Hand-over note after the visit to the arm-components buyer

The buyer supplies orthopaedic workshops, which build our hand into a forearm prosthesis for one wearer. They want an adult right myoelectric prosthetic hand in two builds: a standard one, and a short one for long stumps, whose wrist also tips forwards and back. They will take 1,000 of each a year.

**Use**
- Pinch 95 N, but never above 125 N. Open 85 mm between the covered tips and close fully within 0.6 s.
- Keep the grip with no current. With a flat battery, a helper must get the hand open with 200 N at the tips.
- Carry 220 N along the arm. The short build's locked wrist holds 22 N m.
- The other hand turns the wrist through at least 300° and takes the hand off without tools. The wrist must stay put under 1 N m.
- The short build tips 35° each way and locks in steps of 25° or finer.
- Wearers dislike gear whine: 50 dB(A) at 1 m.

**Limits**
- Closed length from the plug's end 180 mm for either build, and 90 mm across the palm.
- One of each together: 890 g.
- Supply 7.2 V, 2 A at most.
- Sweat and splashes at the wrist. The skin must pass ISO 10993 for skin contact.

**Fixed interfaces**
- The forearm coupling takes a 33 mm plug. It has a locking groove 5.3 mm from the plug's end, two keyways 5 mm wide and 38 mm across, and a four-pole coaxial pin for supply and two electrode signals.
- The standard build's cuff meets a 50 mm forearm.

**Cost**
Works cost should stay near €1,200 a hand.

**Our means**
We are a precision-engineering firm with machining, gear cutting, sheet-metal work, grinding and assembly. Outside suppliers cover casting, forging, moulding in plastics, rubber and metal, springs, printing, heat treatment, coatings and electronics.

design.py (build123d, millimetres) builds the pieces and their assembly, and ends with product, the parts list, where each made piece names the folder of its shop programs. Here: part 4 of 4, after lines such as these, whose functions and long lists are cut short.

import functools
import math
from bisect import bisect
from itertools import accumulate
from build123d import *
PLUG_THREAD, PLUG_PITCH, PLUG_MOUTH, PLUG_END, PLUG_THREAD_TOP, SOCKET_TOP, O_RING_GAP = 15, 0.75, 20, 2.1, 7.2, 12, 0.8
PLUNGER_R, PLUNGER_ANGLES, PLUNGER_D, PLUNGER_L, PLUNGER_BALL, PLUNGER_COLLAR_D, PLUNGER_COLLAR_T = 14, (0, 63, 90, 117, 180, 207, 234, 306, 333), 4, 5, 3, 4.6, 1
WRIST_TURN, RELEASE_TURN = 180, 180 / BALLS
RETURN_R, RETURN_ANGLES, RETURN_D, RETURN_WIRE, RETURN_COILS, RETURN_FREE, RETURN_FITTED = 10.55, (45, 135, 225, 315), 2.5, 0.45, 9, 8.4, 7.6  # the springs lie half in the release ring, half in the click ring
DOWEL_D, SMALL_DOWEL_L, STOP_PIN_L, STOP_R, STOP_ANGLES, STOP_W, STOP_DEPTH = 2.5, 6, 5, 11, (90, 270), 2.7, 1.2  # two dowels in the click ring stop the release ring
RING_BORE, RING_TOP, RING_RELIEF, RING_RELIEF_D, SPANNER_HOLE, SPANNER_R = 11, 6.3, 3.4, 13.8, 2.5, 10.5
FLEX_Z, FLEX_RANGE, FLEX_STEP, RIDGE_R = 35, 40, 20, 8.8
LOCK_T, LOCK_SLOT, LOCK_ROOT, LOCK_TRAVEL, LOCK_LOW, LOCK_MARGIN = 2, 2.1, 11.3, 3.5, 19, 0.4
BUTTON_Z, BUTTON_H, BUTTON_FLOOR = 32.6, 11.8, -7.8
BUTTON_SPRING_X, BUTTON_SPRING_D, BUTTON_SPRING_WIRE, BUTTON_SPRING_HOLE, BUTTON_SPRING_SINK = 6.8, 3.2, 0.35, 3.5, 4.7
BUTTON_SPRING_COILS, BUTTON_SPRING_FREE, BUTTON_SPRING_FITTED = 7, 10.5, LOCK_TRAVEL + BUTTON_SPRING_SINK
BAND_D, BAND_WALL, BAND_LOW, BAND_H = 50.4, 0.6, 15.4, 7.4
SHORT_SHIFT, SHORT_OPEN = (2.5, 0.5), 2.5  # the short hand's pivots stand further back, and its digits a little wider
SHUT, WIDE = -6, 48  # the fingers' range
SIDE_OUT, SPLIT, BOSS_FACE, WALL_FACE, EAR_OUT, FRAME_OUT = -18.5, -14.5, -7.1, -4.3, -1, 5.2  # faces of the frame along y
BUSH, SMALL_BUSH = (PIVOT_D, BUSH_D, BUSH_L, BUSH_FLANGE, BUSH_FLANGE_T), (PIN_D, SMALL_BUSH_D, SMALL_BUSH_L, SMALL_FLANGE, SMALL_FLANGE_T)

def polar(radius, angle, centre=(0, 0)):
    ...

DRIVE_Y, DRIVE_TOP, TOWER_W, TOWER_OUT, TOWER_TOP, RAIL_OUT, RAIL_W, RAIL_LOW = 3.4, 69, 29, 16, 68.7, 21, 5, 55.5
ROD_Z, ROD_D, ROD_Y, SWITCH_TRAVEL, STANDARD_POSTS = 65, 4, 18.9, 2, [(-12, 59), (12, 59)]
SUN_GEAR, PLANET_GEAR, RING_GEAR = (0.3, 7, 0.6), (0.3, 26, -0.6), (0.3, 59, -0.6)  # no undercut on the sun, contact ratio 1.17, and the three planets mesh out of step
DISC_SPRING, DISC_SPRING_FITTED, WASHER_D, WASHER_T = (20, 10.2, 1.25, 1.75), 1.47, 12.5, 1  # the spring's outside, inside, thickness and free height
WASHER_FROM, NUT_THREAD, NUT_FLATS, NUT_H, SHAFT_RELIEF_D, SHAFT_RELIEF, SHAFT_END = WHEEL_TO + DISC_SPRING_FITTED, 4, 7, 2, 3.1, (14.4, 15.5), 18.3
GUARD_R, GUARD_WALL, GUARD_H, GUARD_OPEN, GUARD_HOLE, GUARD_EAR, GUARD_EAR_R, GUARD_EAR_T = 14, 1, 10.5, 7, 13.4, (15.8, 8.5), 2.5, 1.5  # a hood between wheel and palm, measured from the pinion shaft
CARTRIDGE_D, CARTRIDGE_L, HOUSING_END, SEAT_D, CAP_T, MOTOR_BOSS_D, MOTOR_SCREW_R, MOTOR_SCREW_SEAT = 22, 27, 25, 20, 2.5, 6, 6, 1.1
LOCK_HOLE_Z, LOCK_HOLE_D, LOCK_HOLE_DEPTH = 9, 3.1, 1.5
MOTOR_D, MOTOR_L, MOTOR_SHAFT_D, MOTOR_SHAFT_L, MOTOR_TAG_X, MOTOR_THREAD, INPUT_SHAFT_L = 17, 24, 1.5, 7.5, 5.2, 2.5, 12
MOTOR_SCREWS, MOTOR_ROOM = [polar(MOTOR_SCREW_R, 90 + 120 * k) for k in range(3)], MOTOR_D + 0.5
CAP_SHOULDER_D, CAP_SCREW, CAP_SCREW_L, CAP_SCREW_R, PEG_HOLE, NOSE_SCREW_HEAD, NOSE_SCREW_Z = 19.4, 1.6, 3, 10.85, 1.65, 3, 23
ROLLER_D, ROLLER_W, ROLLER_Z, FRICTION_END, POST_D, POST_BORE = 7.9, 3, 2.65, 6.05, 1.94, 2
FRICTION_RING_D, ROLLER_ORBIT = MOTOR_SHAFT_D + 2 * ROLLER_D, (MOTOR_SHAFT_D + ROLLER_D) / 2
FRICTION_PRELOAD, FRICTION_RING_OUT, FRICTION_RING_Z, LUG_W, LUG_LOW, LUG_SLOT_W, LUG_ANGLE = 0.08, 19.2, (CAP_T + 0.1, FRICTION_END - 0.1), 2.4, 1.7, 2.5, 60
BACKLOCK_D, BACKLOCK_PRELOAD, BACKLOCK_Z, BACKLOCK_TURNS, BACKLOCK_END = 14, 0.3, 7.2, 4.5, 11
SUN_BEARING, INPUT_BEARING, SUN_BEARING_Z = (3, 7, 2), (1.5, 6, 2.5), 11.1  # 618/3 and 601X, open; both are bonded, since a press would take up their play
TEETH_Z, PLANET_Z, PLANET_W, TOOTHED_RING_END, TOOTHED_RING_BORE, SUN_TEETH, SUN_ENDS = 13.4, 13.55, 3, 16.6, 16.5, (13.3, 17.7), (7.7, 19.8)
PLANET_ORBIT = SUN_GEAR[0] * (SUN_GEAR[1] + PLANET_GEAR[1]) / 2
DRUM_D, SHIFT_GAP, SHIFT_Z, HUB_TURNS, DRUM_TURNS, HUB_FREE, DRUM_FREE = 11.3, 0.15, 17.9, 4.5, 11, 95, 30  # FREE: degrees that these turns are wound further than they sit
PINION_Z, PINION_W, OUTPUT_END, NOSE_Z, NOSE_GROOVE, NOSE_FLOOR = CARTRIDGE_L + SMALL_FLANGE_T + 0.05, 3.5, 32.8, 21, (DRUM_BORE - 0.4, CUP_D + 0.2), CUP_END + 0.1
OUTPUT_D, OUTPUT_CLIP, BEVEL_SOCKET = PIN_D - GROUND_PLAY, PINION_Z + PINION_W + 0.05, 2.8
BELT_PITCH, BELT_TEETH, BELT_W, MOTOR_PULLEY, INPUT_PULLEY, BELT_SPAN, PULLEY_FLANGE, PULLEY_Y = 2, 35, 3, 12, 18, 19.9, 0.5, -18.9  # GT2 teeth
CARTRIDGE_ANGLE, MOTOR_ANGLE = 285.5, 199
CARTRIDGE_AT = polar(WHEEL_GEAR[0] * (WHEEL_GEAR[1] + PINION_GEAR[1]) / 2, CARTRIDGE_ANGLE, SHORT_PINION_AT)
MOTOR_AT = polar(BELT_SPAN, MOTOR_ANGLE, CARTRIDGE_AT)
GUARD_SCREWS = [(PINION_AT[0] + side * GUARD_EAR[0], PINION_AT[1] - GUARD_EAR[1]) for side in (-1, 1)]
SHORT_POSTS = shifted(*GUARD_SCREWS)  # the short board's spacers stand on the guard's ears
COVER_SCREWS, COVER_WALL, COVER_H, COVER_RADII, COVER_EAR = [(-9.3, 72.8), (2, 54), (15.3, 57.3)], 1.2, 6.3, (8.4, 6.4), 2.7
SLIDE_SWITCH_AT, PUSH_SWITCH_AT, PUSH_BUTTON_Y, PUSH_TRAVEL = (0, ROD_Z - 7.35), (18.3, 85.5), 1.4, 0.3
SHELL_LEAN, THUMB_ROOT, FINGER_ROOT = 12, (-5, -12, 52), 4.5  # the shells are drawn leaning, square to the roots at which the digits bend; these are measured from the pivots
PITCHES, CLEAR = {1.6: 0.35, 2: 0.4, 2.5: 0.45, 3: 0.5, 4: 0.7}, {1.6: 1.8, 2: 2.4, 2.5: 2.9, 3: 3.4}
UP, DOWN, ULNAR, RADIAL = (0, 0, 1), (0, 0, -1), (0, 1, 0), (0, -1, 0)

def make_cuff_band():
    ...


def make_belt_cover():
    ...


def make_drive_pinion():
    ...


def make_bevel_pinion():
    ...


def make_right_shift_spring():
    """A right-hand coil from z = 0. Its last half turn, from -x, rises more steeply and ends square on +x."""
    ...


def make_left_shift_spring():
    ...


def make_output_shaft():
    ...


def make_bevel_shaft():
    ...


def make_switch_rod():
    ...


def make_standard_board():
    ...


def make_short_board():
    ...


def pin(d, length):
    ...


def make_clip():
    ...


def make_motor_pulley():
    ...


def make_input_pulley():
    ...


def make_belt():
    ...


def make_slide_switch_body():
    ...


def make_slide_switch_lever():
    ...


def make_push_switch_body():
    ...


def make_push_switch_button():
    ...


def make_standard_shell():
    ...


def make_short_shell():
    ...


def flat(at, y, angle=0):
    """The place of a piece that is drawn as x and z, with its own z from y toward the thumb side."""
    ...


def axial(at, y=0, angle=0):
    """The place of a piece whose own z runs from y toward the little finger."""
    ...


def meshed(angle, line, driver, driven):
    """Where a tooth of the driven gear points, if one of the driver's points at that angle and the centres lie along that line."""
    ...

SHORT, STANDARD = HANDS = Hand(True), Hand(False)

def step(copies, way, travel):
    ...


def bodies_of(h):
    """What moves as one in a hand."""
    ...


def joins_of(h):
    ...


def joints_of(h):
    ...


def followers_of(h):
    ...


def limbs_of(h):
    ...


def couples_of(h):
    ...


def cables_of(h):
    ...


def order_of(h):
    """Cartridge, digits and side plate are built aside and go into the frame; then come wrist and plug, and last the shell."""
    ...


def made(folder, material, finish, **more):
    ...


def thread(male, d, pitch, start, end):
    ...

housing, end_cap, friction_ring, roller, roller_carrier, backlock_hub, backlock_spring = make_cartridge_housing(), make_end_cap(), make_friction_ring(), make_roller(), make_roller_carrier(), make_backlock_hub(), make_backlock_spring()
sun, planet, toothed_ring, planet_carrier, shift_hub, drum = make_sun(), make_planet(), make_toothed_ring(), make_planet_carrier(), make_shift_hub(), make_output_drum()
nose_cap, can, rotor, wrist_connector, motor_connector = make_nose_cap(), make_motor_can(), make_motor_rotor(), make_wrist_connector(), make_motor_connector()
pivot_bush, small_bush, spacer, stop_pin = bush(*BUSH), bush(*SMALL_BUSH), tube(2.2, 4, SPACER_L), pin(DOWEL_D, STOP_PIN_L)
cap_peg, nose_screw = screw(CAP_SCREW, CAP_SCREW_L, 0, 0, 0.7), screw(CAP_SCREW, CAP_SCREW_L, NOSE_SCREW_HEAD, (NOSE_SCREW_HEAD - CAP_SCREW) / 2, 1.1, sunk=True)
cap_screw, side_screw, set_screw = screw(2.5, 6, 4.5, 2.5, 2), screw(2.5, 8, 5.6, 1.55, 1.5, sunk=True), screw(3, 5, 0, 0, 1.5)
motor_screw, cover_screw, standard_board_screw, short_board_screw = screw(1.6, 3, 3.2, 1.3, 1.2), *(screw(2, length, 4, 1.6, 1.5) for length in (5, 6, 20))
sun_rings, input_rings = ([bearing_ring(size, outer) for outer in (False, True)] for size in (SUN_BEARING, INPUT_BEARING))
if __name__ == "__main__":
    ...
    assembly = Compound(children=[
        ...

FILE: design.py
        *[STANDARD.at * axial(at, FRAME_OUT + GUARD_EAR_T) * cover_screw for at in GUARD_SCREWS],  # Guard screw
        SHORT.output * Pos(0, 0, PINION_Z) * make_drive_pinion(),  # Drive pinion-1
        SHORT.output * Pos(0, 0, OUTPUT_CLIP + 0.05) * make_clip(),  # Clip-1
        STANDARD.output * make_bevel_pinion(),  # Bevel pinion-1
        *[h.cartridge * housing for h in HANDS],  # Cartridge housing
        *[h.cartridge * Pos(CARTRIDGE_D / 2 - LOCK_HOLE_DEPTH + 5, 0, LOCK_HOLE_Z) * Rot(0, 90, 0) * set_screw for h in HANDS],  # Set screw
        *[h.cartridge * end_cap for h in HANDS],  # End cap
        *[place * Pos(-CAP_T / 2, 0) * cap_peg for h in HANDS for place in h.cap_screws],  # Cap peg
        *[h.cartridge * Rot(0, 0, LUG_ANGLE) * friction_ring for h in HANDS],  # Friction ring
        *[h.cartridge * Pos(*polar(ROLLER_ORBIT, 120 * k), ROLLER_Z) * roller for h in HANDS for k in range(3)],  # Roller
        *[h.cartridge * roller_carrier for h in HANDS],  # Roller carrier
        *[h.cartridge * Pos(0, 0, BACKLOCK_Z) * Rot(0, 0, -90) * backlock_spring for h in HANDS],  # Backlock spring
        *[h.cartridge * backlock_hub for h in HANDS],  # Backlock hub
        *[h.cartridge * Pos(0, 0, SUN_BEARING_Z) * sun_rings[0] for h in HANDS],  # Sun bearing inner ring
        *[h.cartridge * Pos(0, 0, SUN_BEARING_Z) * sun_rings[1] for h in HANDS],  # Sun bearing outer ring
        *[h.cartridge * sun for h in HANDS],  # Sun
        *[h.cartridge * Pos(*polar(PLANET_ORBIT, 120 * k), PLANET_Z) * Rot(0, 0, meshed(0, 120 * k, SUN_GEAR, PLANET_GEAR)) * planet for h in HANDS for k in range(3)],  # Planet
        *[h.cartridge * toothed_ring for h in HANDS],  # Toothed ring
        *[h.cartridge * planet_carrier for h in HANDS],  # Planet carrier
        *[h.cartridge * shift_hub for h in HANDS],  # Shift hub
        SHORT.output * Pos(0, 0, SHIFT_Z) * make_left_shift_spring(),  # Left shift spring-1
        STANDARD.output * Pos(0, 0, SHIFT_Z) * make_right_shift_spring(),  # Right shift spring-1
        *[h.output * drum for h in HANDS],  # Output drum
        SHORT.output * make_output_shaft(),  # Output shaft-1
        STANDARD.output * make_bevel_shaft(),  # Bevel shaft-1
        *[h.cartridge * nose_cap for h in HANDS],  # Nose cap
        *[place * Pos(-NOSE_SCREW_Z, 0) * nose_screw for h in HANDS for place in h.cap_screws],  # Nose screw
        *[h.motor * can for h in HANDS],  # Motor can
        *[h.motor * rotor for h in HANDS],  # Motor rotor
        *[h.motor * Pos(*at, MOTOR_SCREW_SEAT) * motor_screw for h in HANDS for at in MOTOR_SCREWS],  # Motor screw
        SHORT.cartridge * input_rings[0],  # Input bearing inner ring-1
        SHORT.cartridge * input_rings[1],  # Input bearing outer ring-1
        SHORT.cartridge * Pos(0, 0, MOTOR_SHAFT_L - INPUT_SHAFT_L) * pin(MOTOR_SHAFT_D, INPUT_SHAFT_L),  # Input shaft-1
        SHORT.at * flat(CARTRIDGE_AT, PULLEY_Y) * make_input_pulley(),  # Input pulley-1
        SHORT.at * flat(MOTOR_AT, PULLEY_Y) * make_motor_pulley(),  # Motor pulley-1
        SHORT.at * flat(CARTRIDGE_AT, PULLEY_Y - PULLEY_FLANGE - 0.1, MOTOR_ANGLE) * make_belt(),  # Belt-1
        SHORT.at * flat((0, 0), SIDE_OUT) * make_belt_cover(),  # Belt cover-1
        *[SHORT.at * flat(at, SIDE_OUT - COVER_WALL) * cover_screw for at in COVER_SCREWS],  # Cover screw
        SHORT.board * make_short_board(),  # Short board-1
        *[SHORT.at * axial(at, FRAME_OUT + GUARD_EAR_T) * spacer for at in SHORT_POSTS],  # Board spacer
        *[SHORT.on_board(at) * short_board_screw for at in SHORT_POSTS],  # Short board screw
        SHORT.on_board(PUSH_SWITCH_AT) * Rot(0, 0, 90) * make_push_switch_body(),  # Push switch body-1
        SHORT.on_board(PUSH_SWITCH_AT) * Pos(-PUSH_BUTTON_Y, 0, 4) * Rot(0, -90, 0) * make_push_switch_button(),  # Push switch button-1
        STANDARD.board * make_standard_board(),  # Standard board-1
        *[STANDARD.on_board(at) * standard_board_screw for at in STANDARD_POSTS],  # Standard board screw
        STANDARD.at * flat(SLIDE_SWITCH_AT, RAIL_OUT) * make_slide_switch_body(),  # Slide switch body-1
        STANDARD.at * flat(SLIDE_SWITCH_AT, RAIL_OUT) * Pos(-SWITCH_TRAVEL / 2, 0) * make_slide_switch_lever(),  # Slide switch lever-1
        STANDARD.at * Pos(0, ROD_Y, ROD_Z) * Rot(0, 90, 0) * make_switch_rod(),  # Switch rod-1
        *[h.on_board(h.plugs[0]) * wrist_connector for h in HANDS],  # Wrist connector
        *[h.on_board(h.plugs[1]) * motor_connector for h in HANDS],  # Motor connector
        SHORT.at * Rot(0, SHELL_LEAN, 0) * make_short_shell(),  # Short shell-1
        STANDARD.at * Rot(0, SHELL_LEAN, 0) * make_standard_shell(),  # Standard shell-1
        STANDARD.at * Pos(0, 0, BAND_LOW) * make_cuff_band(),  # Cuff band-1
    ])

    ALLOY, GEAR_STEEL, TOUGH_STEEL, RACE_STEEL, STAINLESS = "aluminium 7075-T6", "case-hardening steel 16MnCr5", "alloy steel 42CrMo4", "bearing steel 100Cr6", "stainless steel 420"
    PINCH, PULL = 95, 220  # newtons between the tips, and on the hand as a whole
    GOLD, SKIN = "brass", "#a8916c rubber"
    MOTOR = "coreless DC motor 17 x 24, 6 V, 2.6 W, 11.5 mNm stall, 8600 rpm, shaft 1.5, hardened to 60 HRC and ground"  # in the standard hand the rollers run on this shaft
    product = {
        "name": "Myoelectric hand prostheses, short and standard build, with quick-disconnect wrist",
        "yearly": 1000,
        "pieces": {
            "Ball cage": made("ball_cage", "acetal (POM)", "#c9cbc0 plastic"),
            "Click ring": made("click_ring", "brass C360", "brass"),
            "Release ring": made("release_ring", STAINLESS, "stainless steel"),  # all steel outside the shell is stainless
            "Return spring": made("return_spring", "stainless steel 304", "stainless steel"),
            "Screw ring": made("screw_ring", ALLOY, "dark grey paint", threads=[thread(True, PLUG_THREAD, PLUG_PITCH, (0, 0, RING_TOP), (0, 0, RING_RELIEF))]),
            "Plug body": made("plug_body", ALLOY, GOLD, threads=[thread(False, PLUG_THREAD, PLUG_PITCH, (0, 0, PLUG_END), (0, 0, PLUG_THREAD_TOP))]),
            "Barrel": made("barrel", ALLOY, GOLD),
            "Flexion housing": made("flexion_housing", ALLOY, GOLD),
            "Rotator": made("rotator", STAINLESS, "stainless steel"),
            "Flexion pin": made("flexion_pin", STAINLESS, "stainless steel"),
            "Lock slide": made("lock_slide", STAINLESS, "stainless steel"),
            "Lock button": made("lock_button", "ABS", "black plastic"),
            "Button spring": made("button_spring", "stainless steel 304", "stainless steel"),
            "Base plate": made("base_plate", ALLOY, GOLD),
            "Wire grommet": made("wire_grommet", "rubber NBR", "black rubber"),
            "Wrist base": made("wrist_base", ALLOY, GOLD),
            "Cuff band": made("cuff_band", "PC", "clear"),
            "Short frame": made("short_frame", ALLOY, "aluminium"),
            "Short side plate": made("short_side_plate", ALLOY, "aluminium"),
            "Standard frame": made("standard_frame", ALLOY, "aluminium"),
            "Standard side plate": made("standard_side_plate", ALLOY, "aluminium"),
            "Finger": made("finger", ALLOY, "aluminium"),
            "Middle finger": made("middle_finger", ALLOY, "aluminium"),
            "Pivot pin": made("pivot_pin", TOUGH_STEEL, "steel"),
            "Thumb pin": made("thumb_pin", TOUGH_STEEL, "steel"),
            "Link pin": made("link_pin", TOUGH_STEEL, "steel"),
            "Thumb": made("thumb", ALLOY, "aluminium"),
            "Finger pad": made("finger_pad", "rubber NBR", "grey rubber"),
            "Thumb pad": made("thumb_pad", "rubber NBR", "grey rubber"),
            "Sector": made("sector", GEAR_STEEL, "steel"),
            "Thumb link": made("thumb_link", TOUGH_STEEL, "steel"),
            "Knuckle bar": made("knuckle_bar", TOUGH_STEEL, "steel"),
            "Link bush": made("link_bush", "phosphor bronze", "bronze"),
            "Link sleeve": made("link_sleeve", "phosphor bronze", "bronze"),
            "Index sleeve": made("index_sleeve", ALLOY, "aluminium"),
            "Ring finger core": made("ring_finger_core", "stainless spring steel 301", "stainless steel"),
            "Little finger core": made("little_finger_core", "stainless spring steel 301", "stainless steel"),
            "Pinion shaft": made("pinion_shaft", GEAR_STEEL, "steel", threads=[thread(True, NUT_THREAD, PITCHES[NUT_THREAD], (0, 0, SHAFT_END), (0, 0, SHAFT_RELIEF[1]))]),
            "Clutch hub": made("clutch_hub", TOUGH_STEEL, "steel"),
            "Clutch washer": made("clutch_washer", TOUGH_STEEL, "steel"),
            "Wheel guard": made("wheel_guard", "PA6-GF30", "black plastic"),
            "Wheel": made("wheel", GEAR_STEEL, "steel"),
            "Bevel wheel": made("bevel_wheel", GEAR_STEEL, "steel"),
            "Bevel pinion": made("bevel_pinion", GEAR_STEEL, "steel"),
            "Drive pinion": made("drive_pinion", GEAR_STEEL, "steel"),
            "Cartridge housing": made("cartridge_housing", TOUGH_STEEL, "steel"),
            "End cap": made("end_cap", ALLOY, "aluminium"),
            "Friction ring": made("friction_ring", RACE_STEEL, "steel"),
            "Roller": made("roller", RACE_STEEL, "steel"),
            "Roller carrier": made("roller_carrier", TOUGH_STEEL, "steel"),
            "Backlock spring": made("backlock_spring", "spring steel", "steel", flexible=True),
            "Backlock hub": made("backlock_hub", TOUGH_STEEL, "steel"),
            "Sun": made("sun", TOUGH_STEEL, "steel"),
            "Planet": made("planet", TOUGH_STEEL, "steel"),
            "Toothed ring": made("toothed_ring", TOUGH_STEEL, "steel"),
            "Planet carrier": made("planet_carrier", TOUGH_STEEL, "steel"),
            "Shift hub": made("shift_hub", TOUGH_STEEL, "steel"),
            "Left shift spring": made("left_shift_spring", "spring steel", "steel", flexible=True),
            "Right shift spring": made("right_shift_spring", "spring steel", "steel", flexible=True),
            "Output drum": made("output_drum", TOUGH_STEEL, "steel"),
            "Output shaft": made("output_shaft", TOUGH_STEEL, "steel"),
            "Bevel shaft": made("bevel_shaft", TOUGH_STEEL, "steel"),
            "Nose cap": made("nose_cap", ALLOY, "aluminium"),
            "Belt cover": made("belt_cover", "ABS", "black plastic"),
            "Switch rod": made("switch_rod", "acetal (POM)", "white plastic"),
            "Short board": made("short_board", "FR4", "green"),
            "Standard board": made("standard_board", "FR4", "green"),
            "Short shell": made("short_shell", "silicone", SKIN),
            "Standard shell": made("standard_shell", "silicone", SKIN),
            "Ball": {"bought": "BALL 3.5", "material": "stainless steel 420", "finish": "stainless steel"},
            "Socket seal": {"bought": "ORING 12x1"},
            "Dowel": {"bought": "ISO2338 2.5x8"},
            **{name: {"bought": f"ISO2338 {DOWEL_D}x{length}", "material": "stainless steel", "finish": "stainless steel"} for name, length in (("Stop pin", STOP_PIN_L), ("Housing dowel", SMALL_DOWEL_L))},
            "Clutch nut": {"bought": "ISO4035 M4"},
            "Disc spring": {"bought": "disc spring DIN 2093, {:g} x {:g} x {:g}, free height {:g}, 2480 N".format(*DISC_SPRING), "material": "spring steel 51CrV4", "finish": "blackened steel"},
            "Thrust shim": {"bought": "shim ring 5 x 10 x 0.5, steel, DIN 988", "material": "steel", "finish": "steel"},
            "Cap peg": {"bought": "ISO4026 M1.6x3"},
            "Nose screw": {"bought": "countersunk screw M1.6 x 3, ISO 7046", "material": "steel", "finish": "steel", "threads": [thread(True, CAP_SCREW, PITCHES[CAP_SCREW], (0, 0, (CAP_SCREW - NOSE_SCREW_HEAD) / 2), (0, 0, -CAP_SCREW_L))]},
            "Clip": {"bought": "DIN6799 3.2"},
            "Drag screw": {"bought": "ISO4026 M2x3"},  # all screws, the clutch nut and the screw ring go in with medium thread locker; the screws outside the shell are A2
            **{name: {"bought": "ISO4762 M2.5x6"} for name in ("Plug screw", "Housing screw", "Rotator screw")},
            "Bar screw": {"bought": "ISO10642 M3x8"},
            "Side screw": {"bought": "ISO10642 M2.5x8"},
            "Short foot screw": {"bought": "ISO10642 M3x10"},
            "Standard foot screw": {"bought": "ISO10642 M3x12"},
            "Set screw": {"bought": "ISO4026 M3x5"},
            "Motor screw": {"bought": "ISO7045 M1.6x3"},
            **{name: {"bought": "ISO7045 M2x5"} for name in ("Cover screw", "Guard screw")},
            "Standard board screw": {"bought": "ISO7045 M2x6"},
            "Short board screw": {"bought": "ISO7045 M2x20"},
            "Board spacer": {"bought": "brass round spacer M2 x 12, plain, outside 4", "material": "brass", "finish": "brass"},
            "Input shaft": {"bought": f"needle roller {MOTOR_SHAFT_D:g} x {INPUT_SHAFT_L}, hardened and ground, DIN 5402", "material": "steel", "finish": "steel"},
            **{name: {"bought": "flanged composite bush {:g} x {:g} x {:g}, flange {:g}".format(*size), "material": "steel", "finish": "bronze"} for name, size in (("Bush", BUSH), ("Small bush", SMALL_BUSH))},
            **{f"{name} bearing {ring} ring": {"bought": "ball bearing {}, {:g} x {:g} x {:g}".format(number, *size), "material": "steel", "finish": "steel"} for ring in ("inner", "outer") for name, number, size in (
                ("Sun", "618/3", SUN_BEARING), ("Input", "601X", INPUT_BEARING))},
            **{name: {"bought": f"press-fit ball plunger {PLUNGER_D} x {PLUNGER_L} with collar, stainless, travel 1, heavy spring, 5 to 10 N", "material": "stainless steel", "finish": "stainless steel"} for name in ("Plunger body", "Plunger ball")},
            "Coaxial socket": {"bought": "coaxial wrist socket, 4 poles, 3 A, with potted leads and crimped JST PH contacts", "material": "PA6", "finish": "black plastic", "grams": 3},
            "Motor can": {"bought": MOTOR, "material": "steel", "finish": "steel", "grams": 22,
                          "threads": [thread(False, 1.6, PITCHES[1.6], (*at, 0), (*at, -MOTOR_THREAD)) for at in MOTOR_SCREWS]},
            "Motor rotor": {"bought": MOTOR, "material": "steel", "finish": "steel", "grams": 5},
            **{name: {"bought": f"timing pulley GT2, {teeth} teeth, 3 mm belt, bore 1.5, {flanges}", "material": "aluminium", "finish": "aluminium"} for name, teeth, flanges in (
                ("Motor pulley", MOTOR_PULLEY, "one flange"), ("Input pulley", INPUT_PULLEY, "two flanges"))},
            "Belt": {"bought": f"timing belt round-tooth {BELT_PITCH} mm, {BELT_W} wide, endless, {BELT_PITCH * BELT_TEETH} long, {BELT_TEETH} teeth", "material": "rubber", "finish": "black rubber"},
            "Wrist connector": {"bought": "JST PH top-entry header and plug, 4 ways, 2 A", "material": "PA6", "finish": "white plastic"},
            "Motor connector": {"bought": "JST PH top-entry header and plug, 2 ways, 2 A", "material": "PA6", "finish": "white plastic"},
            **{name: {"bought": "side-lever slide switch for boards, type OS102011MA1Q, 2 mm travel", "material": "PA6", "finish": "black plastic"} for name in ("Slide switch body", "Slide switch lever")},
            **{name: {"bought": "tact switch 6 x 6, right angle, 1.6 N", "material": "PA6", "finish": "black plastic"} for name in ("Push switch body", "Push switch button")},
        },
        # The balls, which roll, are listed with the cage that the forearm holds
        "bodies": {"couplings": [copy for h in HANDS for copy in h.copies("Ball cage", "Ball", "Click ring", "Stop pin", "Return spring")], **bodies_of(SHORT), **bodies_of(STANDARD)},
        "joins": joins_of(SHORT) + joins_of(STANDARD),
        "joints": joints_of(STANDARD) + joints_of(SHORT),
        "stops": [*({"joint": h.body("fingers"), "at": WIDE - h.open, "between": h.copies("Index sleeve", f"{h.name.title()} side plate")} for h in HANDS),
                  *({"joint": h.body("release"), "at": end, "between": [h.one("Release ring"), h.one("Stop pin")]} for h in HANDS for end in (-RELEASE_TURN, RELEASE_TURN)),
                  *({"joint": "short flexion", "at": end, "between": ["Base plate-1", "Flexion housing-1"]} for end in (-FLEX_RANGE, FLEX_RANGE))],
        "limbs": limbs_of(SHORT) + limbs_of(STANDARD),
        "loops": [*({"between": [h.body("link"), h.body("thumb")], "at": h.pivot(h.thumb_crank), "axis": ULNAR} for h in HANDS),
                  *({"between": [h.body(skin), h.body(digit)], "type": "ball", "at": list(tip.position)} for h in HANDS for skin, digit, tip in (("finger skin", "fingers", h.finger_tips[0]), ("thumb skin", "thumb", h.thumb_tip)))],
        "couples": couples_of(SHORT) + couples_of(STANDARD),
        "followers": followers_of(SHORT) + followers_of(STANDARD),
        "springs": [*({"copy": copy, "from": ["short wrist", SHORT.point(x, BUTTON_FLOOR, BUTTON_Z)], "to": ["short lock", SHORT.point(x, BUTTON_FLOOR - BUTTON_SPRING_FITTED, BUTTON_Z)]}
                      for copy, x in zip(SHORT.copies("Button spring"), (-BUTTON_SPRING_X, BUTTON_SPRING_X))),
                    *({"copy": copy, "from": ["couplings", list(place.position)], "to": [h.body("release"), list((place * Pos(0, 0, RETURN_FITTED)).position)], "window": True}
                      for h in HANDS for copy, place in zip(h.copies("Return spring"), h.returns))],
        # Supply: the forearm's battery, 7.2 V (6 to 8.2), 2 A at most, through the coaxial socket (red, black) to J1 and a resettable fuse, which holds 0.75 A and opens within seconds of a stall.
        # A regulator on the board gives the controller 3.3 V, 10 mA. The two electrode signals (yellow, white) go from the socket through J1 to the controller.
        # The motor (1.9 A stalled) hangs through J2 (blue, orange) on a bridge of four transistors, which brakes and reverses it; a shunt tells the controller of a full grip.
        # The switch lies in the gate drive of the upper two, past the controller, and so cuts the motor off; the short hand's button does so through a toggle chip. The backlock needs no current.
        "cables": cables_of(SHORT) + cables_of(STANDARD),
        # Torques are those of the low gear: rated at 1.2 A for the seconds of a grip, peak where the safety clutch slips. The speed is that of the high gear against the shell, in which the hand also opens, with up to 2.1 N m (2.6 with the belt).
        # The brake is the backlock, which needs no release
        "drives": [{"joint": h.body("fingers"), "by": h.copies("Motor can", "Motor rotor"), "rated": 7.5 if h.short else 6.5, "peak": 13.2, "speed": 110 if h.short else 130, "brake": True} for h in HANDS],
        "tools": [{"on": h.one("Finger pad"), "at": list(h.finger_tips[0].position), "payload_kg": 5} for h in HANDS],  # what the pinch lifts by friction, with a safety of 3
        "order": [*order_of(SHORT), *order_of(STANDARD), {"put": ["@short hand"]}, step(["@standard hand"], RADIAL, 120)],
        "show": [{"move": {"standard wrist": -72}, "seconds": 1}, *({"move": {"short fingers": angle - SHORT_OPEN, "standard fingers": angle, "short flexion": 0}, "seconds": 1.1} for angle in (32, SHUT)),
                 {"move": {"short lock": LOCK_TRAVEL}, "seconds": 0.3}, {"move": {"short flexion": -FLEX_RANGE}, "seconds": 0.9}, {"move": {"short lock": 0}, "seconds": 0.3}, {"move": {"short wrist": 63, "standard wrist": -27}, "seconds": 1.3}],
        "stands": False, "mounted": [copy for h in HANDS for copy in h.copies("Ball cage", "Click ring")], "part_of": "forearm prosthesis",
        "spec": {"grams": 890, "volts": 7.2,
                 "loads": [{"on": STANDARD.one("Thumb"), "newtons": PINCH, "way": list(Plane(STANDARD.thumb_tip).x_dir), "at": list(STANDARD.thumb_tip.position)},
                           {"on": STANDARD.one("Finger"), "newtons": PINCH / 2, "way": list(-Plane(STANDARD.finger_tips[0]).x_dir), "at": list(STANDARD.finger_tips[0].position)},
                           *({"on": h.one(f"{h.name.title()} frame"), "newtons": PULL, "way": UP, "at": h.pivot(h.finger_at)} for h in HANDS),
                           {"joint": "short flexion", "newton_metres": PULL * 0.1}]},
    }
